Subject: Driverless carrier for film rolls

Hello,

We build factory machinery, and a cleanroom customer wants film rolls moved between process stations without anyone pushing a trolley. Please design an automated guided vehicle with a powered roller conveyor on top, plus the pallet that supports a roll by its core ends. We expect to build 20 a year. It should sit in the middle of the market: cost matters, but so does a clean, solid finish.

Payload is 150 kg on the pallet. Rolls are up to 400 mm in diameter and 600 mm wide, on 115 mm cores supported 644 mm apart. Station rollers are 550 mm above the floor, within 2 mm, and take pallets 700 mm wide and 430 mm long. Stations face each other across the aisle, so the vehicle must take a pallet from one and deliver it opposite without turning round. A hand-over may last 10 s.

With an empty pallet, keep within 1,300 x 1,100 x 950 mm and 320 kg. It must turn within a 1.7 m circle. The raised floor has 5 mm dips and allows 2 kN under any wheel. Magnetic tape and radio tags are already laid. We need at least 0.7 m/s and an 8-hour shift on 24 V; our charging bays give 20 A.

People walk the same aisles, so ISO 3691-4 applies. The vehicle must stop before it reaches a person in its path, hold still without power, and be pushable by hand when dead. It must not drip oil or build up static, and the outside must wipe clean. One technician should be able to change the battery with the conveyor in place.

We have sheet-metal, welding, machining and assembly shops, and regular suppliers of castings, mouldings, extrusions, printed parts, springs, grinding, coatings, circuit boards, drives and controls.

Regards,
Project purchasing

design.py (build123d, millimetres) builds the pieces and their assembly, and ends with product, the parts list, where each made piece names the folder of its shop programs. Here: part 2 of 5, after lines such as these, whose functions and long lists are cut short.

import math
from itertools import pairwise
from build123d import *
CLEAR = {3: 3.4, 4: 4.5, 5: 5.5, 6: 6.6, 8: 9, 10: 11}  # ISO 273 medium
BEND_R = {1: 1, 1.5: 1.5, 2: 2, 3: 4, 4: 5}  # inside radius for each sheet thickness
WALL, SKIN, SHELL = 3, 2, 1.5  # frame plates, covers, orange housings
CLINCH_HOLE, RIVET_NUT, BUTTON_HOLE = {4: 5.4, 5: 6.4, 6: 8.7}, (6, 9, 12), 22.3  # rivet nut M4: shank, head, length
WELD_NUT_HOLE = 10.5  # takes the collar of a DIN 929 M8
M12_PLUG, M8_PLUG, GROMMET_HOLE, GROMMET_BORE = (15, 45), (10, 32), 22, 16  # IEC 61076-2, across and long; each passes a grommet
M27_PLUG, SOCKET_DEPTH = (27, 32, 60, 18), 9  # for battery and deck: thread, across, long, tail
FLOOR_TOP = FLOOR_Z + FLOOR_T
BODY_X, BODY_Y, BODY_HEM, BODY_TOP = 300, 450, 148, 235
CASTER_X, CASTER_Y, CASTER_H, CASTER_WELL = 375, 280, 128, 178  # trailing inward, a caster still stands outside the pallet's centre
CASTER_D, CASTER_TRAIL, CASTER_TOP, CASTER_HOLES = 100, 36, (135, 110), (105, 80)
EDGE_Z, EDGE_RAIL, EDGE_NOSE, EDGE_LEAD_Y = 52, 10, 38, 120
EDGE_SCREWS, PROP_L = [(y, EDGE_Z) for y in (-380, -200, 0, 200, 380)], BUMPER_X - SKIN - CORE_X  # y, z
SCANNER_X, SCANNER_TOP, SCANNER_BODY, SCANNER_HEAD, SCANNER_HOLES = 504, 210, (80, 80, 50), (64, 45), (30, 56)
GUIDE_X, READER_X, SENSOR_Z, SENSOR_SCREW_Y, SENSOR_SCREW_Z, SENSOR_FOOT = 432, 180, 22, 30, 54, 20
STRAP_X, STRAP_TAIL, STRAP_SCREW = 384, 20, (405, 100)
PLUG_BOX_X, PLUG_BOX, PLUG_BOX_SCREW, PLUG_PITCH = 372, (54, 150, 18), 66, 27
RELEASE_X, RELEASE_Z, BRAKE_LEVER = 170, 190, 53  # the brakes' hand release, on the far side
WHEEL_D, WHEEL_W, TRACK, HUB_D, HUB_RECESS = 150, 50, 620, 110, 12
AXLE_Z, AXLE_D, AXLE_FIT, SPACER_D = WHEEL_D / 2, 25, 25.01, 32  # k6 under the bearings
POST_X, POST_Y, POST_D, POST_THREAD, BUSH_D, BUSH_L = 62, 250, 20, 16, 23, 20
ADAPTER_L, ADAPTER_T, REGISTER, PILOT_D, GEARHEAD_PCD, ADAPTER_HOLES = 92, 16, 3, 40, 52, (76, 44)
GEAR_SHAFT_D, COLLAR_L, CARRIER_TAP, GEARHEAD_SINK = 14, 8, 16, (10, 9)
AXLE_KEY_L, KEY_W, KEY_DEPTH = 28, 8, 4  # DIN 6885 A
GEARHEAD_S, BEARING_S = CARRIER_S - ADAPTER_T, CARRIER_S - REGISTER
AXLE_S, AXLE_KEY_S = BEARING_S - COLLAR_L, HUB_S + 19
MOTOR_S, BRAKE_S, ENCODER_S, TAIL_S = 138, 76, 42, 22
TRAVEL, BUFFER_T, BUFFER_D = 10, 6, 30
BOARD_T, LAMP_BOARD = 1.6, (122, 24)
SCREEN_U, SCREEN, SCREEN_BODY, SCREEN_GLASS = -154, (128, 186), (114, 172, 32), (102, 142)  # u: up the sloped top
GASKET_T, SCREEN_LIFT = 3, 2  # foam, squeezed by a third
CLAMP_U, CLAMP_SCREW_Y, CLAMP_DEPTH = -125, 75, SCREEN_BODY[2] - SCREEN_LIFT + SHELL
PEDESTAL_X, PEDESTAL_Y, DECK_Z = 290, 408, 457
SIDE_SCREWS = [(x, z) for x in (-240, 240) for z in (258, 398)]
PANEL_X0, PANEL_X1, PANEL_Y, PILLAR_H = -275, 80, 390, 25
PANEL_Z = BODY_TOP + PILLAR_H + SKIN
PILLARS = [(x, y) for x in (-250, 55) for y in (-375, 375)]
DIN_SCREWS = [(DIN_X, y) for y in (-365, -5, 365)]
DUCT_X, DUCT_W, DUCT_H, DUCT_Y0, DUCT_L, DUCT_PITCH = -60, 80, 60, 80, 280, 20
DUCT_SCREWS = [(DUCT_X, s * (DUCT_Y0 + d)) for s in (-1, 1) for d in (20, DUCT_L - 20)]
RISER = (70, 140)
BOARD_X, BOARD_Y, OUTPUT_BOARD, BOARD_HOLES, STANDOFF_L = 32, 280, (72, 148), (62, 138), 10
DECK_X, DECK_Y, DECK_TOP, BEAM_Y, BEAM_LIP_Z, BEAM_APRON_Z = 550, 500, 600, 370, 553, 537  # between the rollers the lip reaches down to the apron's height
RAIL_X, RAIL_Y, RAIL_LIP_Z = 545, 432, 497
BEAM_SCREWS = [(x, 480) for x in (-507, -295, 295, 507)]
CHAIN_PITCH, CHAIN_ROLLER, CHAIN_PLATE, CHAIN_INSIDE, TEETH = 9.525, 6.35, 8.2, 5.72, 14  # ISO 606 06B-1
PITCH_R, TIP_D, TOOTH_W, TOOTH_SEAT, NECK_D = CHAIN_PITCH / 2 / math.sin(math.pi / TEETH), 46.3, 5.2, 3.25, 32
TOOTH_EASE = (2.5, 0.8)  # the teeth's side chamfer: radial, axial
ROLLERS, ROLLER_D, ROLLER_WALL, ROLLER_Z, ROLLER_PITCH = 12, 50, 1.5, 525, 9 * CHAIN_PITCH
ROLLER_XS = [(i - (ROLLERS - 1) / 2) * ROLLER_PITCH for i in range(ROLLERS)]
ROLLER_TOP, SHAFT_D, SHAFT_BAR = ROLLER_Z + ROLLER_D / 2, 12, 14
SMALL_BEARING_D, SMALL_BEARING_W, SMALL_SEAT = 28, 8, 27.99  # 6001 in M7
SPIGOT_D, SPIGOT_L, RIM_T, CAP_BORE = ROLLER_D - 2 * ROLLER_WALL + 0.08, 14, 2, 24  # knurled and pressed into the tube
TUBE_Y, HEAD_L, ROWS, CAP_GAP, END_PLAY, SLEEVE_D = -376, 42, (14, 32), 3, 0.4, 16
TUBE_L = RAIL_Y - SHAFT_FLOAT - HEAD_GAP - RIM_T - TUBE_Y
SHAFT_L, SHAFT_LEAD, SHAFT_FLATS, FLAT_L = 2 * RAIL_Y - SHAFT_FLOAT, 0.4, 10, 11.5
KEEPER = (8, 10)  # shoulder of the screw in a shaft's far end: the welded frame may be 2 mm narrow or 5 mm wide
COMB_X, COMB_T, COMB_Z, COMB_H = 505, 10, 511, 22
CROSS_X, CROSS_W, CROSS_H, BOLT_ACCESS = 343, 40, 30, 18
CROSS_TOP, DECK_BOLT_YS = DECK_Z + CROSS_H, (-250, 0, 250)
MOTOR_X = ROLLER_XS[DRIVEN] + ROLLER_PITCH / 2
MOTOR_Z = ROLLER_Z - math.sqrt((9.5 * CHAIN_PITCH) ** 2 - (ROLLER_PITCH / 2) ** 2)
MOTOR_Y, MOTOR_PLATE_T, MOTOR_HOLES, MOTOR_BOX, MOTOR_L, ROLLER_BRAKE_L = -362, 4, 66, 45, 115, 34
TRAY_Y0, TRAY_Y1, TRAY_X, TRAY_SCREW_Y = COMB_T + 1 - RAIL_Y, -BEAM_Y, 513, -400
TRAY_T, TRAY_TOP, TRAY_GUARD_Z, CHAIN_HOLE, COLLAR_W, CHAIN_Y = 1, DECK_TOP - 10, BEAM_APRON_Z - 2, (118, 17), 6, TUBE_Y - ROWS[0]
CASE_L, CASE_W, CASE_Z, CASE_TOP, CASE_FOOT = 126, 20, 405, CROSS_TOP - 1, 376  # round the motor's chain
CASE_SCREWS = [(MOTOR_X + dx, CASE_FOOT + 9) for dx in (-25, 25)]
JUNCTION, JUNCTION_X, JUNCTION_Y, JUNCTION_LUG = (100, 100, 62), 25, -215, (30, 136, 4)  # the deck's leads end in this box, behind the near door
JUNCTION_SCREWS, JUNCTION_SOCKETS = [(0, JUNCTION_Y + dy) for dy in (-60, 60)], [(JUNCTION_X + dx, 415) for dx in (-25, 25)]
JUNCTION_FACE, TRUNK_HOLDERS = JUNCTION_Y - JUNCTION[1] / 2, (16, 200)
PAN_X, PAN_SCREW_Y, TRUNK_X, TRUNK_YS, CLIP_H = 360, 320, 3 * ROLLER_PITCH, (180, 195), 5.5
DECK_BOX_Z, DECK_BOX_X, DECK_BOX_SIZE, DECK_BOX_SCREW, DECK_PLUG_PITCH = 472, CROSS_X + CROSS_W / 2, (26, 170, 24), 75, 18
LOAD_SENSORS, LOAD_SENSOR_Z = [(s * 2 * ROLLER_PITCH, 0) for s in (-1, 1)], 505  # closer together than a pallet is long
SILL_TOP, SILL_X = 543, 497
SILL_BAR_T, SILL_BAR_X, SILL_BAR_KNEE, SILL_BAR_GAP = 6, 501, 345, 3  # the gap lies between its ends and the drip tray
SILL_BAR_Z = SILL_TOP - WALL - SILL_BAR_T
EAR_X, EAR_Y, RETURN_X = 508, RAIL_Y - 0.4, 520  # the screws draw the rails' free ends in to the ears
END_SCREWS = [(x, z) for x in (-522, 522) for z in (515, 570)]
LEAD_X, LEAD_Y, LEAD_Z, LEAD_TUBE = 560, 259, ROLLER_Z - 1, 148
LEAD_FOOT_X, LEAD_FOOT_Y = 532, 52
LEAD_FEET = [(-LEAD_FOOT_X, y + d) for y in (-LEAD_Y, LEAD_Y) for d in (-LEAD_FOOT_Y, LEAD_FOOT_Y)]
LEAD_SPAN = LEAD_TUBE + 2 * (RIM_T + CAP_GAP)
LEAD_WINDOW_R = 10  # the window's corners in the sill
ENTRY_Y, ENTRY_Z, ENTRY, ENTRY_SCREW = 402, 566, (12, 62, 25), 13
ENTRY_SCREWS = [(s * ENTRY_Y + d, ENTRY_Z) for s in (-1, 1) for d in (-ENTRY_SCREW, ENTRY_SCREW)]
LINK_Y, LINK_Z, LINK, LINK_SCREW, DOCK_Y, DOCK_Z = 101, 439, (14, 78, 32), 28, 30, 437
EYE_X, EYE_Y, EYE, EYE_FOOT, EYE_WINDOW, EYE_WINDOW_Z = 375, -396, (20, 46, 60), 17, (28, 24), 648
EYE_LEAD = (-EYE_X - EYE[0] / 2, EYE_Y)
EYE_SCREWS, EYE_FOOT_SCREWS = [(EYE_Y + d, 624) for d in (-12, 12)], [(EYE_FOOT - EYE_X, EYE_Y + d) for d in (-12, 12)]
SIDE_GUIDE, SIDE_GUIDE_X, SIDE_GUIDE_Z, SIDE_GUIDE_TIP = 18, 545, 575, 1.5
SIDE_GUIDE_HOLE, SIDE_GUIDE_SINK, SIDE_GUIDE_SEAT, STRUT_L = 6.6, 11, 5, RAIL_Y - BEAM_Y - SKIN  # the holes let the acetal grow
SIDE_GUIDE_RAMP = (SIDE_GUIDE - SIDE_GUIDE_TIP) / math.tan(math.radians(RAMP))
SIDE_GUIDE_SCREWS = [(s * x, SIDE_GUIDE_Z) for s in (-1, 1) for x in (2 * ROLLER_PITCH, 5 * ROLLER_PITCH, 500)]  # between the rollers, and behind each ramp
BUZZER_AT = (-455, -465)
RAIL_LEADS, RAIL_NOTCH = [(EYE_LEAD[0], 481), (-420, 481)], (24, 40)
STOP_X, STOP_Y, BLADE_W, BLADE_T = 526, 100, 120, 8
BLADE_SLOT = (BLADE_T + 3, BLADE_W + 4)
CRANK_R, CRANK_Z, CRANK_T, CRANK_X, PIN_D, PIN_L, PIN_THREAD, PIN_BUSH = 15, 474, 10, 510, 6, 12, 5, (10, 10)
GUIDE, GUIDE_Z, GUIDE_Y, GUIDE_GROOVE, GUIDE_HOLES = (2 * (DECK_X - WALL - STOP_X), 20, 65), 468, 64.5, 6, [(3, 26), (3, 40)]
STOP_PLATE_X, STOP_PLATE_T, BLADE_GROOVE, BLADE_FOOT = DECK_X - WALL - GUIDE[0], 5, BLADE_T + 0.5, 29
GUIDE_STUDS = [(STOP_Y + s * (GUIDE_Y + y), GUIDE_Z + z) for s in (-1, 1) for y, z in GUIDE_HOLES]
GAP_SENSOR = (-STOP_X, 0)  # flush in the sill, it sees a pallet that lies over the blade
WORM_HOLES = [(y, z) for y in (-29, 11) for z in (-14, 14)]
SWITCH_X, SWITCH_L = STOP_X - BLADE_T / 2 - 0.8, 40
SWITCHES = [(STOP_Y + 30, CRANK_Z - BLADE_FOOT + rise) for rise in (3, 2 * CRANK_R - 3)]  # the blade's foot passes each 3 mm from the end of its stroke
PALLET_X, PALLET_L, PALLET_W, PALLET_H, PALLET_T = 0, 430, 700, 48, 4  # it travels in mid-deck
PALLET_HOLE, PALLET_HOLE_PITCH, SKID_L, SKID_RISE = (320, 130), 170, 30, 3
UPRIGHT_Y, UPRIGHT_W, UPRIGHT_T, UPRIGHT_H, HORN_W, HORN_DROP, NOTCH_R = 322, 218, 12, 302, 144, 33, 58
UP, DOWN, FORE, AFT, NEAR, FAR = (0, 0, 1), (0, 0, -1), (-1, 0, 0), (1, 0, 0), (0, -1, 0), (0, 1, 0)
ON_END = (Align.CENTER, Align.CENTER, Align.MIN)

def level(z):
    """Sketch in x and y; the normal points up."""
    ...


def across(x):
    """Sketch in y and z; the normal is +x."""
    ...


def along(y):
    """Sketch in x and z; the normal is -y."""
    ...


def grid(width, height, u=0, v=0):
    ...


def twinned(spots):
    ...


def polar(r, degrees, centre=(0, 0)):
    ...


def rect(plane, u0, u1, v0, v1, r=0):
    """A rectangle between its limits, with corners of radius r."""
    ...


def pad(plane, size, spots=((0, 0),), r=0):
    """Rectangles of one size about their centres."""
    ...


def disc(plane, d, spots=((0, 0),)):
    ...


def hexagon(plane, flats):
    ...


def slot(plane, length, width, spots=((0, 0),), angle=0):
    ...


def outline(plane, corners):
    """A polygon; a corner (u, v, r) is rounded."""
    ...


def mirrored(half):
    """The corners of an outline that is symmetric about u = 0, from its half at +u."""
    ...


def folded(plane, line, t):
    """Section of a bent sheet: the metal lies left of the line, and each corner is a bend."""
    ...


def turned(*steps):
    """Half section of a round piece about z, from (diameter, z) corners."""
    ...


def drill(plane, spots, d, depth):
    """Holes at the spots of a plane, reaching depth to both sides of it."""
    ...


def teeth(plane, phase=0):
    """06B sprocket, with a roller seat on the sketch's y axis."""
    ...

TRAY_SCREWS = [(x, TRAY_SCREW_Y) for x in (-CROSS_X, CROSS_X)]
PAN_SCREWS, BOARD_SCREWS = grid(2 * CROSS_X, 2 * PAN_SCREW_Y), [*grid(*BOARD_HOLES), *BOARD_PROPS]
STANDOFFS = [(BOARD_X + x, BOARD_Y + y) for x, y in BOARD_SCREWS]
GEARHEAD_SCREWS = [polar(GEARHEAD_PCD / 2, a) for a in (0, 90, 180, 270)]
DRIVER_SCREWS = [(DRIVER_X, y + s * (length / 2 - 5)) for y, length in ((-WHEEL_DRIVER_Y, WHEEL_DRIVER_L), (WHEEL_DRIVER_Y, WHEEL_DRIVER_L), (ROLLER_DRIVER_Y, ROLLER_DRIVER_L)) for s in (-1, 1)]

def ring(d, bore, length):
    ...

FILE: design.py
def make_side_cover():
    top = DECK_Z - 2
    with BuildPart() as part:
        section = [(-PEDESTAL_Y, BODY_TOP + 12), (-PEDESTAL_Y, top), (-RAIL_Y - 8, top)]  # the flange shuts the gap under the chains
        extrude(folded(across(1 - PEDESTAL_X), section, SKIN), 2 * PEDESTAL_X - 2)
        extrude(rect(level(top), -CROSS_X, CROSS_X, -RAIL_Y - 8, -PEDESTAL_Y - 6), -SKIN)
        drill(along(-PEDESTAL_Y), SIDE_SCREWS, 6, SKIN)
    return part.part


def make_electrical_plate():
    top, hem = level(PANEL_Z), PANEL_Z - 14
    with BuildPart() as part:
        extrude(folded(along(PANEL_Y), [(PANEL_X1, hem), (PANEL_X1, PANEL_Z), (PANEL_X0, PANEL_Z), (PANEL_X0, hem)], SKIN), 2 * PANEL_Y)
        extrude(pad(top, RISER, [(DUCT_X, 0)], 8), -SKIN, mode=Mode.SUBTRACT)
        drill(top, PILLARS, CLEAR[5], SKIN)
        drill(top, DIN_SCREWS + DUCT_SCREWS + DRIVER_SCREWS, CLINCH_HOLE[4], SKIN)
        drill(top, STANDOFFS, 4.2, SKIN)
    return part.part


def make_output_board():
    with BuildPart() as part:
        extrude(pad(Plane.XY, OUTPUT_BOARD), BOARD_T)
        drill(Plane.XY, BOARD_SCREWS, 3.2, BOARD_T)
    return part.part


# ---------------------------------------------------------------- deck
def make_rail():
    lip, top, web = SKIN - DECK_Y, DECK_TOP - SKIN, along(-RAIL_Y)
    with BuildPart() as part:
        extrude(folded(across(-RAIL_X), [(lip, RAIL_LIP_Z), (lip, DECK_Z), (-RAIL_Y, DECK_Z), (-RAIL_Y, top), (-RAIL_Y - 28, top)], WALL), 2 * RAIL_X)
        extrude(pad(web, (RAIL_NOTCH[0], 2 * RAIL_NOTCH[1]), [(EYE_LEAD[0], DECK_TOP)], 5), 30, mode=Mode.SUBTRACT)  # the eye's lead lifts out with the cover
        drill(web, [(x, ROLLER_Z) for x in ROLLER_XS], CLEAR[KEEPER[0]], WALL)
        drill(web, SIDE_GUIDE_SCREWS, CLINCH_HOLE[5], WALL)
        drill(web, END_SCREWS, CLEAR[6], WALL)
        drill(web, RAIL_LEADS, GROMMET_HOLE, WALL)
        drill(along(lip), BEAM_SCREWS, CLINCH_HOLE[4], WALL)
        drill(level(DECK_Z), [BUZZER_AT], BUTTON_HOLE, WALL)
    return part.part


def make_shaft_comb():
    """The flats of the roller shafts drop into its slots, which set height and chain centres and keep the shafts from turning."""
    face, top, half, seat = along(COMB_T - RAIL_Y), COMB_Z + COMB_H, SHAFT_FLATS / 2 + 0.15, ROLLER_Z - SHAFT_D / 2
    notch = mirrored([(half + 2, top), (half, top - 3), (half, seat)])
    with BuildPart() as part:
        extrude(outline(face, [(-COMB_X, top, 3), (-COMB_X, COMB_Z, 3), (COMB_X, COMB_Z, 3), (COMB_X, top, 3), *((x + u, z) for x in ROLLER_XS[::-1] for u, z in notch)]), COMB_T)
    return part.part


def deck_tube():
    with BuildPart() as part:
        extrude(pad(along(RAIL_Y), (CROSS_W, CROSS_H), r=4), 2 * RAIL_Y)
        extrude(pad(along(RAIL_Y), (CROSS_W - 2 * SKIN, CROSS_H - 2 * SKIN), r=2), 2 * RAIL_Y, mode=Mode.SUBTRACT)
    return part.part


MIDDLE_RIVET_HOLES = [((x, y, -CROSS_H / 2), DOWN) for x, y in JUNCTION_SCREWS]
RIVET_HOLES = [*(((0, s * y, CROSS_H / 2), UP) for s in (-1, 1) for y in (TRAY_SCREW_Y, PAN_SCREW_Y)), *(((-CROSS_W / 2, s * DECK_BOX_SCREW, 0), FORE) for s in (-1, 1))]


def make_middle_tube():
    """The junction box hangs under it."""
    with BuildPart() as part:
        add(deck_tube())
        with Locations(*(Plane(at, z_dir=out) for at, out in MIDDLE_RIVET_HOLES)):
            CounterSinkHole(RIVET_NUT[0] / 2, RIVET_NUT[1] / 2, 5, 90)
    return part.part


def make_cross_tube():
    """Bolted through its lower wall; the bolts go in through the upper one."""
    with BuildPart() as part:
        add(deck_tube())
        drill(level(CROSS_H / 2), [(0, y) for y in DECK_BOLT_YS], BOLT_ACCESS, 5)
        drill(level(-CROSS_H / 2), [(0, y) for y in DECK_BOLT_YS], CLEAR[8] + 1, 5)
        with Locations(*(Plane(at, z_dir=out) for at, out in RIVET_HOLES)):
            CounterSinkHole(RIVET_NUT[0] / 2, RIVET_NUT[1] / 2, 5, 90)
    return part.part


def make_motor_bracket():
    """The slots tension the chain; the chain case is screwed to its foot."""
    face, side, low, high = along(MOTOR_Y), -CROSS_W / 2, MOTOR_Z - 46, MOTOR_Z + 46
    with BuildPart() as part:
        extrude(outline(face, [(MOTOR_X - 46, CASE_FOOT, 6), (MOTOR_X + 46, CASE_FOOT, 6), (MOTOR_X + 46, low, 6), (-side - 4, DECK_Z - 12, 6), (-side - 4, DECK_Z), (side, DECK_Z),
                               (side, high, 3), (MOTOR_X - 46, high, 6)]), MOTOR_PLATE_T)
        extrude(slot(face, CLEAR[6] + 5, CLEAR[6], grid(MOTOR_HOLES, MOTOR_HOLES, MOTOR_X, MOTOR_Z), 90), MOTOR_PLATE_T, mode=Mode.SUBTRACT)
        extrude(slot(face, 41, 36, [(MOTOR_X, MOTOR_Z)], 90), MOTOR_PLATE_T, mode=Mode.SUBTRACT)
        drill(face, CASE_SCREWS, 5, MOTOR_PLATE_T)
    return part.part


def make_drip_tray():
    """It guards the chains: its inner wall rises between the rollers, and its outer one to the shaft comb."""
    base, gap = level(CROSS_TOP), ROLLER_D + 4
    with BuildPart() as part:
        extrude(folded(across(-TRAY_X), [(TRAY_Y0, COMB_Z), (TRAY_Y0, CROSS_TOP), (TRAY_Y1, CROSS_TOP), (TRAY_Y1, TRAY_GUARD_Z)], TRAY_T), 2 * TRAY_X)
        extrude(slot(along(TRAY_Y1), 2 * gap, gap, [(x, ROLLER_Z + gap / 2) for x in ROLLER_XS], 90), TRAY_T, mode=Mode.SUBTRACT)
        extrude(pad(base, CHAIN_HOLE, [(MOTOR_X, CHAIN_Y)], 3), TRAY_T, mode=Mode.SUBTRACT)
        drill(base, TRAY_SCREWS, 5.5, TRAY_T)
    return part.part


def make_tray_end():
    """Welded oil-tight across each end of the tray; its top steps back behind the beam's lip."""
    bend, back = BEND_R[TRAY_T] + TRAY_T, TRAY_Y1 - 2 * SKIN
    with BuildPart() as part:
        extrude(outline(across(0), [(TRAY_Y0, CROSS_TOP, bend), (TRAY_Y1, CROSS_TOP, bend), (TRAY_Y1, TRAY_GUARD_Z), (back, TRAY_GUARD_Z), (back, TRAY_TOP, bend), (TRAY_Y0, TRAY_TOP, bend)]), TRAY_T)
    return part.part


def make_tray_collar():
    """An upstand round the hole for the motor's chain, cut from the buffers' sheet and bonded to the tray."""
    with BuildPart() as part:
        extrude(pad(Plane.XY, [size + 2 * COLLAR_W for size in CHAIN_HOLE], r=3 + COLLAR_W), BUFFER_T)
        extrude(pad(Plane.XY, CHAIN_HOLE, r=3), BUFFER_T, mode=Mode.SUBTRACT)
    return part.part


CASE_X0, CASE_X1, CASE_BACK = MOTOR_X - CASE_L / 2, MOTOR_X + CASE_L / 2, CHAIN_Y + CASE_W / 2


def make_chain_case_band():
    """Welded oil-tight between front and back, it makes a sump that is wider than the tray's hole and catches what the sprocket flings."""
    with BuildPart() as part:
        extrude(folded(along(CASE_BACK), [(CASE_X0, CASE_TOP), (CASE_X0, CASE_Z), (CASE_X1, CASE_Z), (CASE_X1, CASE_TOP)], SHELL), CASE_W)
    return part.part


def make_chain_case_front():
    bend = BEND_R[SHELL] + SHELL
    with BuildPart() as part:
        extrude(outline(along(CASE_BACK - CASE_W), [(CASE_X0, CASE_TOP), (CASE_X0, CASE_Z, bend), (CASE_X1, CASE_Z, bend), (CASE_X1, CASE_TOP)]), SHELL)
    return part.part


def make_chain_case_back():
    """Slotted for the sprocket's hub, so that the case drops off and leaves by the near door; its foot steps over the motor's nuts."""
    face, foot, step, gap = CASE_BACK + SHELL, MOTOR_Y - MOTOR_PLATE_T, CASE_Z - 5, NECK_D + 4
    with BuildPart() as part:
        extrude(folded(across(CASE_X0), [(foot, CASE_FOOT), (foot, step), (face, step), (face, CASE_TOP)], SHELL), CASE_L)
        extrude(slot(along(face), 3 * gap, gap, [(MOTOR_X, MOTOR_Z + gap - 2.5)], 90), SHELL, mode=Mode.SUBTRACT)
        drill(along(foot), CASE_SCREWS, CLEAR[5] + 0.5, SHELL)
    return part.part


def make_deck_pan():
    """Roofs the electrics; the trunk cables drop through its notches."""
    base = level(CROSS_TOP)
    with BuildPart() as part:
        extrude(rect(base, -PAN_X, PAN_X, MOTOR_Y + 2, RAIL_Y - COMB_T - 1, 5), SHELL)
        extrude(slot(base, 2 * (PAN_X - TRUNK_X + 10), 18, [(s * PAN_X, side * y) for s, y in zip((-1, 1), TRUNK_YS) for side in (-1, 1)]), SHELL, mode=Mode.SUBTRACT)
        drill(base, twinned([(CROSS_X, y) for y in DECK_BOLT_YS]), BOLT_ACCESS, SHELL)
        drill(base, PAN_SCREWS, 5.5, SHELL)
        drill(base, LOAD_SENSORS, 8.4, SHELL)
    return part.part


def make_beam_cover():
    bend = BEND_R[SKIN] + SKIN
    end, hem = DECK_X - bend, DECK_TOP - bend - 1
    with BuildPart() as part:
        extrude(folded(across(-end), [(-BEAM_Y, BEAM_LIP_Z), (-BEAM_Y, DECK_TOP), (-DECK_Y, DECK_TOP), (-DECK_Y, DECK_Z)], SKIN), 2 * end)
        extrude(rect(along(-BEAM_Y), -TRAY_X, TRAY_X, BEAM_APRON_Z, BEAM_LIP_Z), SKIN)  # keeps fingers off the chains
        extrude(disc(along(-BEAM_Y), ROLLER_D + 4, [(x, ROLLER_Z) for x in ROLLER_XS]), SKIN, mode=Mode.SUBTRACT)
        extrude(rect(level(DECK_TOP), -DECK_X, DECK_X, bend + 1 - DECK_Y, -BEAM_Y - bend - 1), -SKIN)
        extrude(folded(level(DECK_Z), [(-DECK_X, -RAIL_Y - 1), (-DECK_X, -DECK_Y), (DECK_X, -DECK_Y), (DECK_X, -RAIL_Y - 1)], SKIN), hem - DECK_Z)
        for x in (-DECK_X, DECK_X - SKIN):
            extrude(rect(across(x), bend + 1 - DECK_Y, -RAIL_Y - 1, hem, DECK_TOP - SKIN - 0.5), SKIN)
        drill(along(-DECK_Y), BEAM_SCREWS, 5, SKIN)
        drill(along(-BEAM_Y), SIDE_GUIDE_SCREWS, SIDE_GUIDE_HOLE, SKIN)
        drill(level(DECK_TOP), EYE_FOOT_SCREWS, CLINCH_HOLE[4], SKIN)
        drill(level(DECK_TOP), [EYE_LEAD], M8_PLUG[0] + 3, SKIN)
    return part.part


def make_side_guide():
    """Wear strip on the beam's lip. The pallet runs between two of them with 2 mm to each side; their ramps gather one that comes 15 mm aside.
    Its screws pass through the lip into struts on the rail, which take the pallet's push and hold the cover down."""
    face = SIDE_GUIDE - BEAM_Y
    with BuildPart() as part:
        extrude(outline(level(SIDE_GUIDE_Z), mirrored([(SIDE_GUIDE_X, -BEAM_Y), (SIDE_GUIDE_X, SIDE_GUIDE_TIP - BEAM_Y), (SIDE_GUIDE_X - SIDE_GUIDE_RAMP, face)])), SIDE_GUIDE / 2, both=True)
        with Locations(*(Plane((x, face, z), z_dir=FAR) for x, z in SIDE_GUIDE_SCREWS)):
            CounterBoreHole(SIDE_GUIDE_HOLE / 2, SIDE_GUIDE_SINK / 2, SIDE_GUIDE - SIDE_GUIDE_SEAT, SIDE_GUIDE)
    return part.part


def lead_windows():
    """Cuts out the room for both lead-in rollers. The corners are round, as the stop's load passes them."""
    size, low = (2 * (DECK_X - LEAD_X + ROLLER_D / 2 + 4), LEAD_SPAN + 2 * WALL + 1), LEAD_Z - ROLLER_D / 2 - 3
    extrude(pad(level(low), size, [(-DECK_X, y) for y in (-LEAD_Y, LEAD_Y)], LEAD_WINDOW_R), SILL_TOP - low, mode=Mode.SUBTRACT)


def make_end_plate():
    """The sill with its bar above and the return below carry the stop's load past the lead-in rollers' windows."""
    face, top, bend = across(-DECK_X), DECK_TOP - SKIN - 0.5, BEND_R[WALL] + WALL
    half = BEAM_Y - 4
    with BuildPart() as part:
        extrude(folded(level(DECK_Z), [(-EAR_X, EAR_Y), (-DECK_X, EAR_Y), (-DECK_X, -EAR_Y), (-EAR_X, -EAR_Y)], WALL), top - DECK_Z)
        extrude(rect(face, -BEAM_Y, BEAM_Y, SILL_TOP - bend - 2, top), WALL, mode=Mode.SUBTRACT)
        extrude(folded(along(half), [(-SILL_X, SILL_TOP), (-DECK_X, SILL_TOP), (-DECK_X, DECK_Z)], WALL), 2 * half)
        for y0, y1 in ((-BEAM_Y, DOCK_Y - 21), (STOP_Y + BLADE_W / 2 + 2, BEAM_Y)):  # the return, each side of the tab
            extrude(rect(face, y0, y1, DECK_Z, DECK_Z + bend + 2), WALL, mode=Mode.SUBTRACT)
            extrude(folded(along(y1 - 4), [(-DECK_X, DECK_Z + 20), (-DECK_X, DECK_Z), (-RETURN_X, DECK_Z)], WALL), y1 - y0 - 8)
        extrude(outline(face, [(DOCK_Y - 21, DECK_Z), (DOCK_Y - 21, DOCK_Z - 21, 20), (DOCK_Y + 21, DOCK_Z - 21, 12), (DOCK_Y + 21, LINK_Z - 6, 3),
                               (LINK_Y - 14, LINK_Z - 6, 3), (LINK_Y - 14, LINK_Z - 12, 2), (LINK_Y + 14, LINK_Z - 12, 2), (LINK_Y + 14, LINK_Z - 6, 3),
                               (LINK_Y + 37, LINK_Z - 6, 3), (LINK_Y + 37, DECK_Z)]), WALL)  # tab for the docking sensors
        lead_windows()
        extrude(pad(level(SILL_TOP), BLADE_SLOT, [(-STOP_X, STOP_Y)], 1.5), -WALL, mode=Mode.SUBTRACT)
        drill(along(0), END_SCREWS[:2], CLINCH_HOLE[6], RAIL_Y)
        drill(face, ENTRY_SCREWS, CLINCH_HOLE[5], WALL)
        drill(face, GUIDE_STUDS, 5, WALL)  # the studs' heads are polished flush
        drill(level(SILL_TOP), [GAP_SENSOR], 8, WALL)
        drill(level(DECK_Z), LEAD_FEET, CLEAR[6], WALL)
        drill(face, [(LINK_Y + d, LINK_Z + 4) for d in (-LINK_SCREW, LINK_SCREW)], CLEAR[4], WALL)
        drill(face, [(LINK_Y, LINK_Z)], 11, WALL)
        drill(face, [(DOCK_Y, DOCK_Z)], 30.5, WALL)
    return part.part


def make_sill_bar():
    """Stitch-welded under the sill along both edges, and welded to both ears: it carries a laden pallet's push from the stop to the rails."""
    base, back, tip, ear = level(SILL_BAR_Z), BEND_R[WALL] + WALL - DECK_X, -TRAY_X - SILL_BAR_GAP, EAR_Y - WALL
    half = [(-SILL_BAR_X, SILL_BAR_KNEE, 10), (tip, BEAM_Y - SILL_BAR_GAP, 10), (tip, ear), (back, ear)]
    with BuildPart() as part:
        extrude(outline(base, [*half, *((x, -y, *r) for x, y, *r in half[::-1])]), SILL_BAR_T)
        lead_windows()
        extrude(pad(base, BLADE_SLOT, [(-STOP_X, STOP_Y)], 1.5), SILL_BAR_T, mode=Mode.SUBTRACT)
        drill(base, [GAP_SENSOR], CLEAR[8], SILL_BAR_T)
    return part.part


def make_lead_bracket():
    """About the roller's axis. Its foot is screwed to the end plate's return; its cheeks reach out through the window and stand on its edge."""
    sill, face, half, foot, bend = -ROLLER_D / 2 - 3, LEAD_X - DECK_X, LEAD_SPAN / 2 + WALL, DECK_Z + WALL - LEAD_Z, BEND_R[WALL] + WALL
    toe, heel, knee = face + bend, LEAD_X - RETURN_X, foot + 16
    with BuildPart() as part:
        extrude(folded(across(toe), [(-half, knee), (-half, foot), (half, foot), (half, knee)], WALL), heel - toe)
        for y in (half, WALL - half):
            extrude(outline(along(y), [(-10, -10, 8), (face, -14), (face, sill), (toe, sill), (toe, knee), (heel, knee), (face + 18, 9, 3), (-10, 9, 8)]), WALL)
        drill(along(0), [(0, 0)], CLEAR[6], half)
        drill(level(foot), [(LEAD_X - LEAD_FOOT_X, y) for y in (-LEAD_FOOT_Y, LEAD_FOOT_Y)], CLINCH_HOLE[6], WALL)
    return part.part


ENTRY_BEVEL = 30


def make_entry_block():
    """Its bevel leads a pallet in between the beams."""
    thick, length, high = ENTRY
    with BuildPart() as part:
        extrude(outline(level(-high / 2), [(0, -length / 2), (0, length / 2), (-thick, length / 2), (-thick, thick * math.tan(math.radians(ENTRY_BEVEL)) - length / 2)]), high)
        drill(across(0), [(-ENTRY_SCREW, 0), (ENTRY_SCREW, 0)], CLEAR[5], thick)
    return part.part


def make_eye_bracket():
    """Its cheek shields the eye's outer side."""
    half, top = EYE[1] / 2 + 1, DECK_TOP + EYE[2] + 8
    cheek, low = EYE_Y - half - BEND_R[WALL], DECK_TOP + 10
    with BuildPart() as part:
        extrude(folded(along(EYE_Y + half), [(-EYE_X, top), (-EYE_X, DECK_TOP), (EYE_FOOT + 15 - EYE_X, DECK_TOP)], WALL), 2 * half)
        extrude(folded(level(low), [(-EYE_X, EYE_Y), (-EYE_X, cheek), (-EYE_X - EYE[0], cheek)], WALL), top - low)
        extrude(pad(across(-EYE_X), EYE_WINDOW, [(EYE_Y, EYE_WINDOW_Z)], 3), WALL, mode=Mode.SUBTRACT)
        drill(across(-EYE_X), EYE_SCREWS, CLEAR[4], WALL)
        drill(level(DECK_TOP), EYE_FOOT_SCREWS, CLEAR[4], WALL)
    return part.part


# ---------------------------------------------------------------- rollers: z is the axis
def make_roller_tube():
    return ring(ROLLER_D, ROLLER_D - 2 * ROLLER_WALL, TUBE_L)


def make_lead_tube():
    return ring(ROLLER_D, ROLLER_D - 2 * ROLLER_WALL, LEAD_TUBE)


SPIGOT = [(SPIGOT_D - 2, -SPIGOT_L), (SPIGOT_D, 1.5 - SPIGOT_L), (SPIGOT_D, 0), (ROLLER_D, 0), (ROLLER_D, RIM_T)]


def bearing_seat(mouth):
    """Bore of a roller end, from its outer face inward."""
    return [(SMALL_SEAT + 1, mouth), (SMALL_SEAT, mouth - 0.5), (SMALL_SEAT, mouth - SMALL_BEARING_W), (CAP_BORE, mouth - SMALL_BEARING_W), (CAP_BORE, -SPIGOT_L)]


def make_roller_cap():
    with BuildPart() as part:
        revolve(turned(*SPIGOT, *bearing_seat(RIM_T)))
    return part.part


def make_sprocket_head():
    radial, axial = TOOTH_EASE
    with BuildPart() as part:
        revolve(turned((0, -SPIGOT_L), *SPIGOT, (NECK_D, RIM_T), (NECK_D, HEAD_L), (0, HEAD_L)))
        for row in ROWS:
            extrude(teeth(level(row)), TOOTH_W / 2, both=True)
            for side in (-1, 1):
                flank = row + side * TOOTH_W / 2
                revolve(turned((TIP_D - 2 * radial, flank), (TIP_D + radial, flank), (TIP_D + radial, flank - 1.5 * side * axial)), mode=Mode.SUBTRACT)
        revolve(turned((0, HEAD_L), *bearing_seat(HEAD_L), (0, -SPIGOT_L)), mode=Mode.SUBTRACT)
    return part.part


SHAFT_TAP, SHAFT_GROUND, JOURNAL_L = 16, SHAFT_D - 0.04, CAP_GAP + SMALL_BEARING_W + 0.3
JOURNAL = [(SHAFT_GROUND - 1, 0), (SHAFT_GROUND, 0.5), (SHAFT_GROUND, JOURNAL_L), (SHAFT_BAR, JOURNAL_L)]  # a slip fit, as the inner ring stands still


def make_roller_shaft():
    """Both ends are alike. On the chain's side a screw draws it to the rail; a shoulder screw pins the far end through the other rail."""
    with BuildPart() as part:
        Cylinder(SHAFT_GROUND / 2, SHAFT_L, align=ON_END)
        chamfer(part.edges().filter_by(GeomType.CIRCLE), SHAFT_LEAD)
        for z in (0, SHAFT_L):
            extrude(pad(level(z), (2, SHAFT_D), twinned([(SHAFT_FLATS / 2 + 1, 0)])), FLAT_L, both=True, mode=Mode.SUBTRACT)
            drill(level(z), [(0, 0)], 6, SHAFT_TAP)
    return part.part


def make_lead_shaft():
    with BuildPart() as part:
        revolve(turned((0, 0), *JOURNAL, *((d, LEAD_SPAN - z) for d, z in JOURNAL[::-1]), (0, LEAD_SPAN)))
        for z in (0, LEAD_SPAN):
            drill(level(z), [(0, 0)], 6, SHAFT_TAP)
    return part.part


SHORT_SLEEVE = (SLEEVE_D, SHAFT_D + 0.2, CAP_GAP - END_PLAY)


def make_short_sleeve():
    return ring(*SHORT_SLEEVE)


# ---------------------------------------------------------------- pallet stops
def make_stop_blade():
    """Drawn down, about the crank's axis; the crank pin's bush runs in the slot."""
    face = across(-BLADE_T / 2)
    with BuildPart() as part:
        extrude(outline(face, mirrored([(BLADE_W / 2, -BLADE_FOOT, 12), (BLADE_W / 2, SILL_TOP - CRANK_Z, 3)])), BLADE_T)
        extrude(slot(face, 2 * CRANK_R + PIN_BUSH[0] + 3, PIN_BUSH[0] + 0.3, [(0, -CRANK_R)]), BLADE_T, mode=Mode.SUBTRACT)
    return part.part


def make_stop_guide():
    """It holds the blade right up to the sill."""
    length, width, high = GUIDE
    with BuildPart() as part:
        Box(*GUIDE, align=ON_END)
        extrude(pad(Plane.XY, (BLADE_GROOVE, 2 * GUIDE_GROOVE), [(0, -width / 2)]), high, mode=Mode.SUBTRACT)
        drill(across(0), GUIDE_HOLES, CLEAR[5], length)
    return part.part


def make_stop_plate():
    face, (y, z), half = across(-STOP_PLATE_X), SWITCHES[0], GUIDE_Y + 11
    low, high = CRANK_Z - 23, GUIDE_STUDS[-1][1] + 9
    with BuildPart() as part:
        extrude(outline(face, [(STOP_Y - half, low, 4), (y - 20, low, 4), (y - 9, z - 9, 4), (y + 9, z - 9, 4), (STOP_Y + half, low + 9, 4), (STOP_Y + half, high, 4), (STOP_Y - half, high, 4)]), STOP_PLATE_T)
        drill(face, GUIDE_STUDS, CLEAR[5], STOP_PLATE_T)
        drill(face, [(STOP_Y + u, CRANK_Z + v) for u, v in WORM_HOLES], CLEAR[4], STOP_PLATE_T)
        drill(face, [(STOP_Y, CRANK_Z)], 14.3, STOP_PLATE_T)
        drill(face, SWITCHES, 8, STOP_PLATE_T)
    return part.part


CRANK_W, CRANK_HEEL, CRANK_TOE, WORM_SHAFT_D = 16, 10, 7, 8


def make_crank():
    with BuildPart() as part:
        extrude(rect(across(-CRANK_T), -CRANK_W / 2, CRANK_W / 2, -CRANK_R - CRANK_TOE, CRANK_HEEL), CRANK_T)
        drill(across(0), [(0, 0)], WORM_SHAFT_D, CRANK_T)
        drill(across(0), [(0, -CRANK_R)], PIN_THREAD, CRANK_T)
        drill(level(CRANK_HEEL), [(-CRANK_T / 2, 0)], 4, CRANK_HEEL)
    return part.part

# ---------------------------------------------------------------- pallet
SKID = mirrored([(PALLET_L / 2 - 0.5, PALLET_T + SKID_RISE), (PALLET_L / 2 - SKID_L, PALLET_T)])  # the plate's upper face


def make_pallet_plate():
    """Its ends turn up, to climb onto a roller that stands higher."""
    with BuildPart() as part:
        extrude(folded(along(0), SKID, PALLET_T), PALLET_W / 2, both=True)
        extrude(pad(Plane.XY, PALLET_HOLE, twinned([(0, PALLET_HOLE_PITCH / 2)]), 30), PALLET_T, mode=Mode.SUBTRACT)
    return part.part


def make_pallet_pan():
    x, y, bend, hem = PALLET_L / 2, PALLET_W / 2, BEND_R[SKIN] + SKIN, PALLET_T + SKID_RISE
    with BuildPart() as part:
        extrude(folded(across(bend - x), [(y, PALLET_T), (y, PALLET_H), (-y, PALLET_H), (-y, PALLET_T)], SKIN), 2 * (x - bend))
        extrude(outline(along(0), [*SKID, (-x, 0), (x, 0)]), y, both=True, mode=Mode.SUBTRACT)
        extrude(folded(along(y - bend), [(x, hem), (x, PALLET_H), (-x, PALLET_H), (-x, hem)], SKIN), 2 * (y - bend))
        for face in (-x, x - SKIN):
            extrude(rect(across(face), 0.5 - y, y - 0.5, hem, PALLET_H - bend - 1), SKIN)  # the ends close the corners; their seams are left unwelded
        extrude(pad(level(PALLET_H), (UPRIGHT_W + 1, UPRIGHT_T + 1), [(0, -UPRIGHT_Y), (0, UPRIGHT_Y)]), -SKIN, mode=Mode.SUBTRACT)
    return part.part


def make_upright():
    with BuildPart() as part:
        extrude(outline(along(UPRIGHT_T / 2), mirrored([(UPRIGHT_W / 2, PALLET_T), (UPRIGHT_W / 2, UPRIGHT_H - HORN_DROP, 3), (HORN_W / 2, UPRIGHT_H, 3)])), UPRIGHT_T)
        drill(along(0), [(0, UPRIGHT_H)], 2 * NOTCH_R, UPRIGHT_T)
    return part.part


# ---------------------------------------------------------------- standard parts
BUTTON_HEADS = {3: (5.7, 1.65, 2), 4: (7.6, 2.2, 2.5), 5: (9.5, 2.75, 3), 6: (10.5, 3.3, 4), 8: (14, 4.4, 5)}  # ISO 7380: across, high, key
CAP_HEADS = {4: (7, 4, 3), 5: (8.5, 5, 4), 6: (10, 6, 5), 8: (13, 8, 6), 10: (16, 10, 8)}  # ISO 4762
SHOULDER_SCREWS = {6: (5, 9.5, 10, 4.5, 3), 8: (6, 11, 13, 5.5, 4)}  # ISO 7379, by the shoulder: thread, its length, head across, high, key


def button_screw(d, length):
    head, high, key = BUTTON_HEADS[d]
    with BuildPart() as part:
        revolve(turned((0, -length), (d, -length), (d, 0), (head, 0), (head, high / 6), (0.8 * head, 0.65 * high), (1.25 * key, high), (0, high)))
        extrude(hexagon(level(high), key), -0.6 * high, mode=Mode.SUBTRACT)
    return part.part


def cap_screw(d, length):
    head, high, key = CAP_HEADS[d]
    with BuildPart() as part:
        revolve(turned((0, -length), (d, -length), (d, 0), (head, 0), (head, 0.9 * high), (0.9 * head, high), (0, high)))
        extrude(hexagon(level(high), key), -0.55 * high, mode=Mode.SUBTRACT)
    return part.part


def plain(*steps):
    """A standard part that is round, from (diameter, z) corners."""
    with BuildPart() as part:
        revolve(turned(*steps))
    return part.part


def nut(d, flats, high):
    with BuildPart() as part:
        extrude(hexagon(Plane.XY, flats), high)
        Hole(d / 2)
    return part.part


def make_weld_nut():
    """DIN 929 M8, as welded; the collar centres it."""
    with BuildPart() as part:
        extrude(hexagon(Plane.XY, 14), 6.5)
        extrude(disc(Plane.XY, WELD_NUT_HOLE - 0.1), -0.9)
        Hole(4)
    return part.part


def make_preload_nut():
    """ISO 7040 M16."""
    with BuildPart() as part:
        extrude(hexagon(Plane.XY, 24), 14.8)
        revolve(turned((0, 14.8), (22.6, 14.8), (19.2, 19.6), (0, 19.6)))
        Hole(POST_THREAD / 2)
    return part.part


def make_grip_ring():
    """A circlip for a shaft without a groove, as it sits sprung on it; it is set against the bearing, so a tube's sawn length does not matter."""
    with BuildPart() as part:
        with BuildSketch():
            Circle(8.5)
            with GridLocations(4, 0, 2, 1), Locations((0, 9)):
                RectangleRounded(2.5, 4, 1)
            Circle((SHAFT_GROUND - 0.04) / 2, mode=Mode.SUBTRACT)
            Rectangle(1.5, 12, align=(Align.CENTER, Align.MIN), mode=Mode.SUBTRACT)
        extrude(amount=1.5)
    return part.part


def shoulder_screw(d, length):
    """From the face of its shoulder."""
    thread, reach, head, high, key = SHOULDER_SCREWS[d]
    with BuildPart() as part:
        revolve(turned((0, -reach), (thread, -reach), (thread, 0), (d - 0.02, 0), (d - 0.02, length), (head, length), (head, length + high), (0, length + high)))
        extrude(hexagon(level(length + high), key), -0.55 * high, mode=Mode.SUBTRACT)
    return part.part


def make_roller_screw():
    """ISO 7380-2 M6 x 12, with a collar."""
    with BuildPart() as part:
        add(button_screw(6, 12))
        extrude(disc(Plane.XY, 13.6), 1.2)
    return part.part


def clinch_nut(d, body, high):
    return plain((d, -0.9), (CLINCH_HOLE[d], -0.9), (CLINCH_HOLE[d], 0), (body, 0), (body, high), (d, high))


RIVET_THREAD = 7


def make_rivet_nut():
    shank, head, length = RIVET_NUT
    return plain((4.6, 0), (head, 0), (shank, (shank - head) / 2), (shank, -length), (4, -length), (4, RIVET_THREAD - length), (4.6, RIVET_THREAD - length))


def cable_holder(high, bore):
    """A self-adhesive foot, and a strap round a cable that runs along x."""
    with BuildPart() as part:
        extrude(pad(Plane.XY, (25, 15), r=2), 1.5)
        extrude(pad(Plane.XY, (8, 5)), high)
        extrude(disc(across(0), bore + 2.4, [(0, high)]), 4, both=True)
        drill(across(0), [(0, high)], bore, 4)
    return part.part


def hexagon_spacer(d, flats, length):
    with BuildPart() as part:
        extrude(hexagon(Plane.XY, flats), length)
        extrude(disc(Plane.XY, d), -7)
        drill(level(length), [(0, 0)], d, 10)
    return part.part


def make_grommet():
    rim = GROMMET_HOLE + 3
    return plain((GROMMET_BORE, -1.5), (rim, -1.5), (rim, 0), (GROMMET_HOLE, 0), (GROMMET_HOLE, WALL), (rim, WALL), (rim, WALL + 1.5), (GROMMET_BORE, WALL + 1.5))


def make_axle_key():
    with BuildPart() as part:
        extrude(slot(across(AXLE_D / 2 - KEY_DEPTH), AXLE_KEY_L - 0.1, KEY_W - 0.04, angle=90), 7)
    return part.part


# ---------------------------------------------------------------- bought running gear
def make_tyre():
    return plain((HUB_D + 0.06, 0), (WHEEL_D - 4, 0), (WHEEL_D, 5, 8), (WHEEL_D, WHEEL_W - 5, 8), (WHEEL_D - 4, WHEEL_W), (HUB_D + 0.06, WHEEL_W))


def make_gearhead():
    """The gearmotor's parts are drawn at their stations along the axle."""
    with BuildPart() as part:
        revolve(turned((24.2, MOTOR_S), (76, MOTOR_S), (76, MOTOR_S + 12), (62, MOTOR_S + 16), (62, GEARHEAD_S), (PILOT_D - 0.02, GEARHEAD_S),
                       (PILOT_D - 0.02, GEARHEAD_S + 3), (17.1, GEARHEAD_S + 3), (17.1, GEARHEAD_S - 18), (46.2, GEARHEAD_S - 18), (46.2, MOTOR_S + 20), (24.2, MOTOR_S + 20)))
        drill(level(GEARHEAD_S), GEARHEAD_SCREWS, 5, 12)
    return part.part


def make_gearhead_shaft():
    with BuildPart() as part:
        revolve(turned((0, MOTOR_S + 21), (46, MOTOR_S + 21), (46, GEARHEAD_S - 18.1), (17, GEARHEAD_S - 18.1), (17, GEARHEAD_S + 4),
                       (GEAR_SHAFT_D - 0.03, GEARHEAD_S + 4), (GEAR_SHAFT_D - 0.03, GEARHEAD_S + 29), (GEAR_SHAFT_D - 2, GEARHEAD_S + 30), (0, GEARHEAD_S + 30)))
        extrude(slot(across(4), 18, 4.96, [(0, AXLE_S + 11)], 90), 5)  # its key
    return part.part


def make_wheel_motor():
    with BuildPart() as part:
        revolve(turned((10.1, BRAKE_S), (72, BRAKE_S), (76, BRAKE_S + 2), (76, MOTOR_S - 2), (72, MOTOR_S), (10.1, MOTOR_S), (10.1, MOTOR_S - 8),
                       (43, MOTOR_S - 8), (43, BRAKE_S + 8), (10.1, BRAKE_S + 8)))
        extrude(disc(along(36), 16, [(0, (BRAKE_S + MOTOR_S) / 2)]), -14)  # power plug
    return part.part


def make_motor_rotor():
    return plain((0, TAIL_S + 6), (10, TAIL_S + 6), (10, BRAKE_S + 8.2), (42, BRAKE_S + 8.2), (42, MOTOR_S - 8.2), (10, MOTOR_S - 8.2),
                 (10, MOTOR_S + 1), (24, MOTOR_S + 1), (24, MOTOR_S + 20.5), (0, MOTOR_S + 20.5))


def make_wheel_brake():
    with BuildPart() as part:
        revolve(turned((10.4, ENCODER_S), (66, ENCODER_S), (70, ENCODER_S + 2), (70, BRAKE_S), (10.4, BRAKE_S)))
        extrude(disc(along(33), 10, [(0, (ENCODER_S + BRAKE_S) / 2)]), -17)
        extrude(pad(across(30), (12, 4), [(0, ENCODER_S + 2), (0, BRAKE_S - 8)]), BRAKE_LEVER - 24)  # abutment and lever of the hand release
    return part.part


def make_wheel_encoder():
    with BuildPart() as part:
        revolve(turned((0, TAIL_S), (52, TAIL_S, 4), (52, ENCODER_S), (10.4, ENCODER_S), (10.4, TAIL_S + 5), (0, TAIL_S + 5)))
        extrude(disc(along(24), 10, [(0, TAIL_S + 11)]), -26)
    return part.part


def make_earthing_strap():
    """Longer than its drop, so that the floor bends its tail and it stays in touch over a dip."""
    x, y = STRAP_SCREW
    with BuildPart() as part:
        extrude(folded(along(y + 10), [(STRAP_X - SKIN - STRAP_TAIL, 0), (STRAP_X - SKIN, 0), (STRAP_X - SKIN, FLOOR_TOP), (x + 8, FLOOR_TOP)], SKIN), 20)
        drill(level(FLOOR_TOP), [STRAP_SCREW], CLEAR[4], SKIN)
    return part.part


CASTER_AXLE = (CASTER_TRAIL, CASTER_D / 2 - CASTER_H)


def make_caster_top():
    with BuildPart() as part:
        extrude(pad(Plane.XY, CASTER_TOP, r=12), -4)
        revolve(turned((0, -4), (76, -4), (76, -12), (20, -12), (20, -22), (32, -22), (32, -25), (0, -25)))
        drill(Plane.XY, grid(*CASTER_HOLES), CLEAR[8] + 1, 4)
    return part.part


def make_caster_fork():
    x, z = CASTER_AXLE
    with BuildPart() as part:
        extrude(disc(level(-12.1), 76), -9.8)
        for y in (23, -19):
            extrude(outline(along(y), [(-29, -20), (29, -20), (x + 20, z - 14, 12), (x - 12, z - 14, 12)]), 4)
        extrude(disc(along(0), 12, [CASTER_AXLE]), 23, both=True)
        for y in (29, -23):
            extrude(disc(along(y), 19, [CASTER_AXLE]), 6)
        drill(level(-17), [(0, 0)], 20.1, 5)
    return part.part


def make_caster_wheel():
    return plain((12.1, -18.8), (34, -18.8), (38, -10), (74, -10), (78, -17), (CASTER_D, -17, 7), (CASTER_D, 17, 7), (78, 17), (74, 10), (38, 10), (34, 18.8), (12.1, 18.8))


# ---------------------------------------------------------------- bought deck drive
def make_roller_motor():
    """z points along its shaft, from the gearbox's face."""
    with BuildPart() as part:
        extrude(pad(Plane.XY, (80, 80), r=7), -MOTOR_BOX)
        revolve(turned((0, -MOTOR_L), (74, -MOTOR_L, 5), (74, -MOTOR_BOX), (34, -MOTOR_BOX), (34, 3), (0, 3)))
        drill(Plane.XY, grid(MOTOR_HOLES, MOTOR_HOLES), CLEAR[6], MOTOR_BOX)
        drill(Plane.XY, [(0, 0)], 15.1, 30)
    return part.part


def make_roller_brake():
    return plain((0, -MOTOR_L), (64, -MOTOR_L), (64, -MOTOR_L - ROLLER_BRAKE_L, 4), (0, -MOTOR_L - ROLLER_BRAKE_L))


MOTOR_ROW = MOTOR_Y - TUBE_Y + ROWS[0]


def make_roller_motor_shaft():
    with BuildPart() as part:
        revolve(turned((0, -29.9), (15, -29.9), (15, MOTOR_ROW + 5), (0, MOTOR_ROW + 5)))
        extrude(slot(across(4.5), 22, 5, [(0, MOTOR_ROW - 8)], 90), 5)  # its key
    return part.part


def make_motor_sprocket():
    with BuildPart() as part:
        extrude(disc(level(8), NECK_D), MOTOR_ROW - 8)
        extrude(teeth(level(MOTOR_ROW), 180 / TEETH), TOOTH_W / 2, both=True)
        Hole(7.51)
        extrude(rect(Plane.XY, 0, 9.8, -2.51, 2.51), 2 * MOTOR_ROW, mode=Mode.SUBTRACT)
        drill(across(NECK_D / 2), [(0, 15)], 5, 9)
    return part.part


def chain(wraps, runs):
    """wraps: (centre, first seat's angle, seats filled) for each sprocket in turn; runs: pitches from each to the next."""
    arcs = [[Vector(polar(PITCH_R, first + k * 360 / TEETH, centre)) for k in range(seats)] for centre, first, seats in wraps]
    pins = []
    for arc, following, pitches in zip(arcs, [*arcs[1:], arcs[0]], runs):
        pins += [*arc, *(arc[-1] + (following[0] - arc[-1]) * (k / pitches) for k in range(1, pitches))]
    links = [Location((a + b) / 2, math.degrees(math.atan2((b - a).Y, (b - a).X))) for a, b in pairwise([*pins, pins[0]])]
    with BuildPart() as part:
        with BuildSketch(level(CHAIN_INSIDE / 2), level(-CHAIN_INSIDE / 2 - 2.4)):
            with Locations(*links):
                Rectangle(CHAIN_PITCH, CHAIN_PLATE - 2)
            with Locations(*pins):
                Circle(CHAIN_PLATE / 2)
        extrude(amount=2.4)
        extrude(disc(Plane.XY, CHAIN_ROLLER, pins), CHAIN_INSIDE / 2 + 1, both=True)
    return part.part


def make_roller_chain():
    return chain([((0, 0), 90, 8), ((ROLLER_PITCH, 0), 270, 8)], (9, 9))


def make_motor_chain():
    step = 360 / TEETH
    return chain([((0, 0), 90, 5), ((ROLLER_PITCH / 2, MOTOR_Z - ROLLER_Z), 270 - 2.5 * step, 6), ((ROLLER_PITCH, 0), 90 - 4 * step, 5)], (10, 10, 9))


def make_stop_motor():
    """About its shaft, which points to -x from the gearbox's face."""
    with BuildPart() as part:
        extrude(rect(across(0), -38, 20, -20, 20, 6), 34)
        extrude(disc(along(-38), 31, [(20, 0)]), 57)
        extrude(disc(across(0), 14), -WALL)
        drill(across(0), [(0, 0)], WORM_SHAFT_D + 0.1, 25)
        drill(across(0), WORM_HOLES, 4, 8)
    return part.part


def make_stop_motor_shaft():
    with BuildPart() as part:
        extrude(disc(across(24.9), WORM_SHAFT_D - 0.02), -44.9)
        extrude(rect(level(WORM_SHAFT_D / 2 - 0.5), -21, -8, -4, 4), 1, mode=Mode.SUBTRACT)  # flat
    return part.part


# ---------------------------------------------------------------- bought sensors and controls
def make_edge_rail():
    with BuildPart() as part:
        extrude(rect(along(BODY_Y - 5), -EDGE_RAIL, 0, -16, 16), 2 * BODY_Y - 10)
        extrude(rect(along(BODY_Y), -8, -2, -14, 14), 2 * BODY_Y, mode=Mode.SUBTRACT)
        extrude(rect(along(BODY_Y), -EDGE_RAIL, -8, -9, 9), 2 * BODY_Y, mode=Mode.SUBTRACT)
        drill(across(0), [(y, 0) for y, _ in EDGE_SCREWS], 5, 2)
        drill(across(0), [(EDGE_LEAD_Y, 0)], GROMMET_BORE, 2)
    return part.part


def make_safety_edge():
    half = [(-5, 14), (-8, 14), (-8, 9), (-EDGE_RAIL, 9), (-EDGE_RAIL, 17), (-EDGE_NOSE, 15, 12)]
    with BuildPart() as part:
        extrude(outline(along(BODY_Y - 2), [*half, *((c[0], -c[1], *c[2:]) for c in half[::-1])]), 2 * BODY_Y - 4)
    return part.part


SCANNER_GLAND = (22, -25)


def make_scanner():
    """It hangs head down."""
    with BuildPart() as part:
        extrude(pad(Plane.XY, SCANNER_BODY, r=8), -SCANNER_BODY[2])
        extrude(disc(across(SCANNER_BODY[0] / 2), 14, [SCANNER_GLAND]), 10)
        drill(Plane.XY, grid(*SCANNER_HOLES), 4, 8)
    return part.part


def make_scanner_window():
    (d, high), top = SCANNER_HEAD, -SCANNER_BODY[2]
    return plain((0, top), (d, top), (d - 8, top - high, 3), (0, top - high))


def floor_sensor(deep, wide, high):
    with BuildPart() as part:
        extrude(rect(level(SENSOR_Z), -deep, 0, -wide / 2, wide / 2, 3), high)
        extrude(disc(level(SENSOR_Z + high), 10, [(-deep / 2, 0)]), 8)
        drill(across(0), [(y, SENSOR_SCREW_Z) for y in (-SENSOR_SCREW_Y, SENSOR_SCREW_Y)], 4, 8)
    return part.part


def make_guide_bar():
    return floor_sensor(25, 180, 45)


def make_tag_reader():
    return floor_sensor(80, 80, 40)


SOCKETS = [((row - 0.5) * PLUG_PITCH, (k - 1.5) * PLUG_PITCH) for row in range(2) for k in range(4)]
DECK_SOCKETS = [(0, (k - 3.5) * DECK_PLUG_PITCH) for k in range(8)]


def plug_box(size, screw, sockets, thread):
    with BuildPart() as part:
        extrude(pad(Plane.XY, size, r=5), size[2])
        drill(level(size[2]), sockets, thread, SOCKET_DEPTH)
        drill(Plane.XY, twinned([(0, screw)]), CLEAR[4], size[2])
    return part.part


def plug(thread, d, length, tail=6):
    return plain((0, -7), (thread, -7), (thread, 0), (d, 0), (d, 0.7 * length), (tail, length), (0, length))


def make_junction_box():
    top = level(DECK_Z)
    with BuildPart() as part:
        extrude(pad(top, JUNCTION, [(JUNCTION_X, JUNCTION_Y)], 5), -JUNCTION[2])
        extrude(pad(top, JUNCTION_LUG, [(0, JUNCTION_Y)], 5), -JUNCTION_LUG[2])
        drill(top, JUNCTION_SCREWS, CLEAR[4] + 0.5, JUNCTION_LUG[2])
        drill(along(JUNCTION_FACE), JUNCTION_SOCKETS, M27_PLUG[0], SOCKET_DEPTH)
    return part.part


def barrel_sensor():
    """M8 x 1, from its face."""
    return plain((0, 0), (8, 0), (8, 30), (7, 30), (7, SWITCH_L), (0, SWITCH_L))


def make_screen():
    with BuildPart() as part:
        extrude(pad(Plane.XY, SCREEN, r=5), 3)
        chamfer(part.edges().group_by(Axis.Z)[-1], 1)
        extrude(pad(Plane.XY, SCREEN_BODY, r=3), -SCREEN_BODY[2])
        extrude(pad(level(3), SCREEN_GLASS), -8, mode=Mode.SUBTRACT)
        drill(level(-SCREEN_BODY[2]), [(CLAMP_U - SCREEN_U, y) for y in (-CLAMP_SCREW_Y, CLAMP_SCREW_Y)], 4, 8)
    return part.part


def make_screen_gasket():
    """At its free thickness; the bezel presses into it."""
    with BuildPart() as part:
        extrude(pad(Plane.XY, (SCREEN[0] - 2, SCREEN[1] - 2), r=4), GASKET_T)
        extrude(pad(Plane.XY, (SCREEN_BODY[0] + 1, SCREEN_BODY[1] + 1), r=2), GASKET_T, mode=Mode.SUBTRACT)
    return part.part


def make_screen_glass():
    with BuildPart() as part:
        extrude(pad(level(-5), SCREEN_GLASS), 2)
    return part.part


BARREL = 38  # the 22 mm panel parts reach so far behind their bezel


def panel_part(*head):
    return plain((0, -BARREL), (19, -BARREL), (19, -18), (22, -18), (22, 0), *head)


def make_stop_button():
    return panel_part((29, 0), (29, 4), (22, 5), (22, 8), (36, 8), (36, 13, 2), (26, 17, 8), (0, 17))


def make_start_button():
    return panel_part((28, 0), (28, 7), (26, 9), (21, 9), (21, 8), (0, 8))


def make_key_switch():
    with BuildPart() as part:
        add(make_start_button())
        extrude(pad(level(8), (18, 5), r=2), 12)
    return part.part


def make_charge_socket():
    with BuildPart() as part:
        add(panel_part((0, 0)))
        extrude(pad(Plane.XY, (36, 78), r=6), 3)
    return part.part


def make_socket_gland():
    return plain((12, -BARREL), (19, -BARREL), (19, -BARREL - 12), (16, -BARREL - 20), (12, -BARREL - 20))


def make_buzzer():
    return panel_part((40, 0), (40, 28, 17), (0, 28))


def make_isolator():
    with BuildPart() as part:
        add(panel_part((44, 0), (44, 6), (0, 6)))
        extrude(slot(level(6), 42, 11), 14)
    return part.part
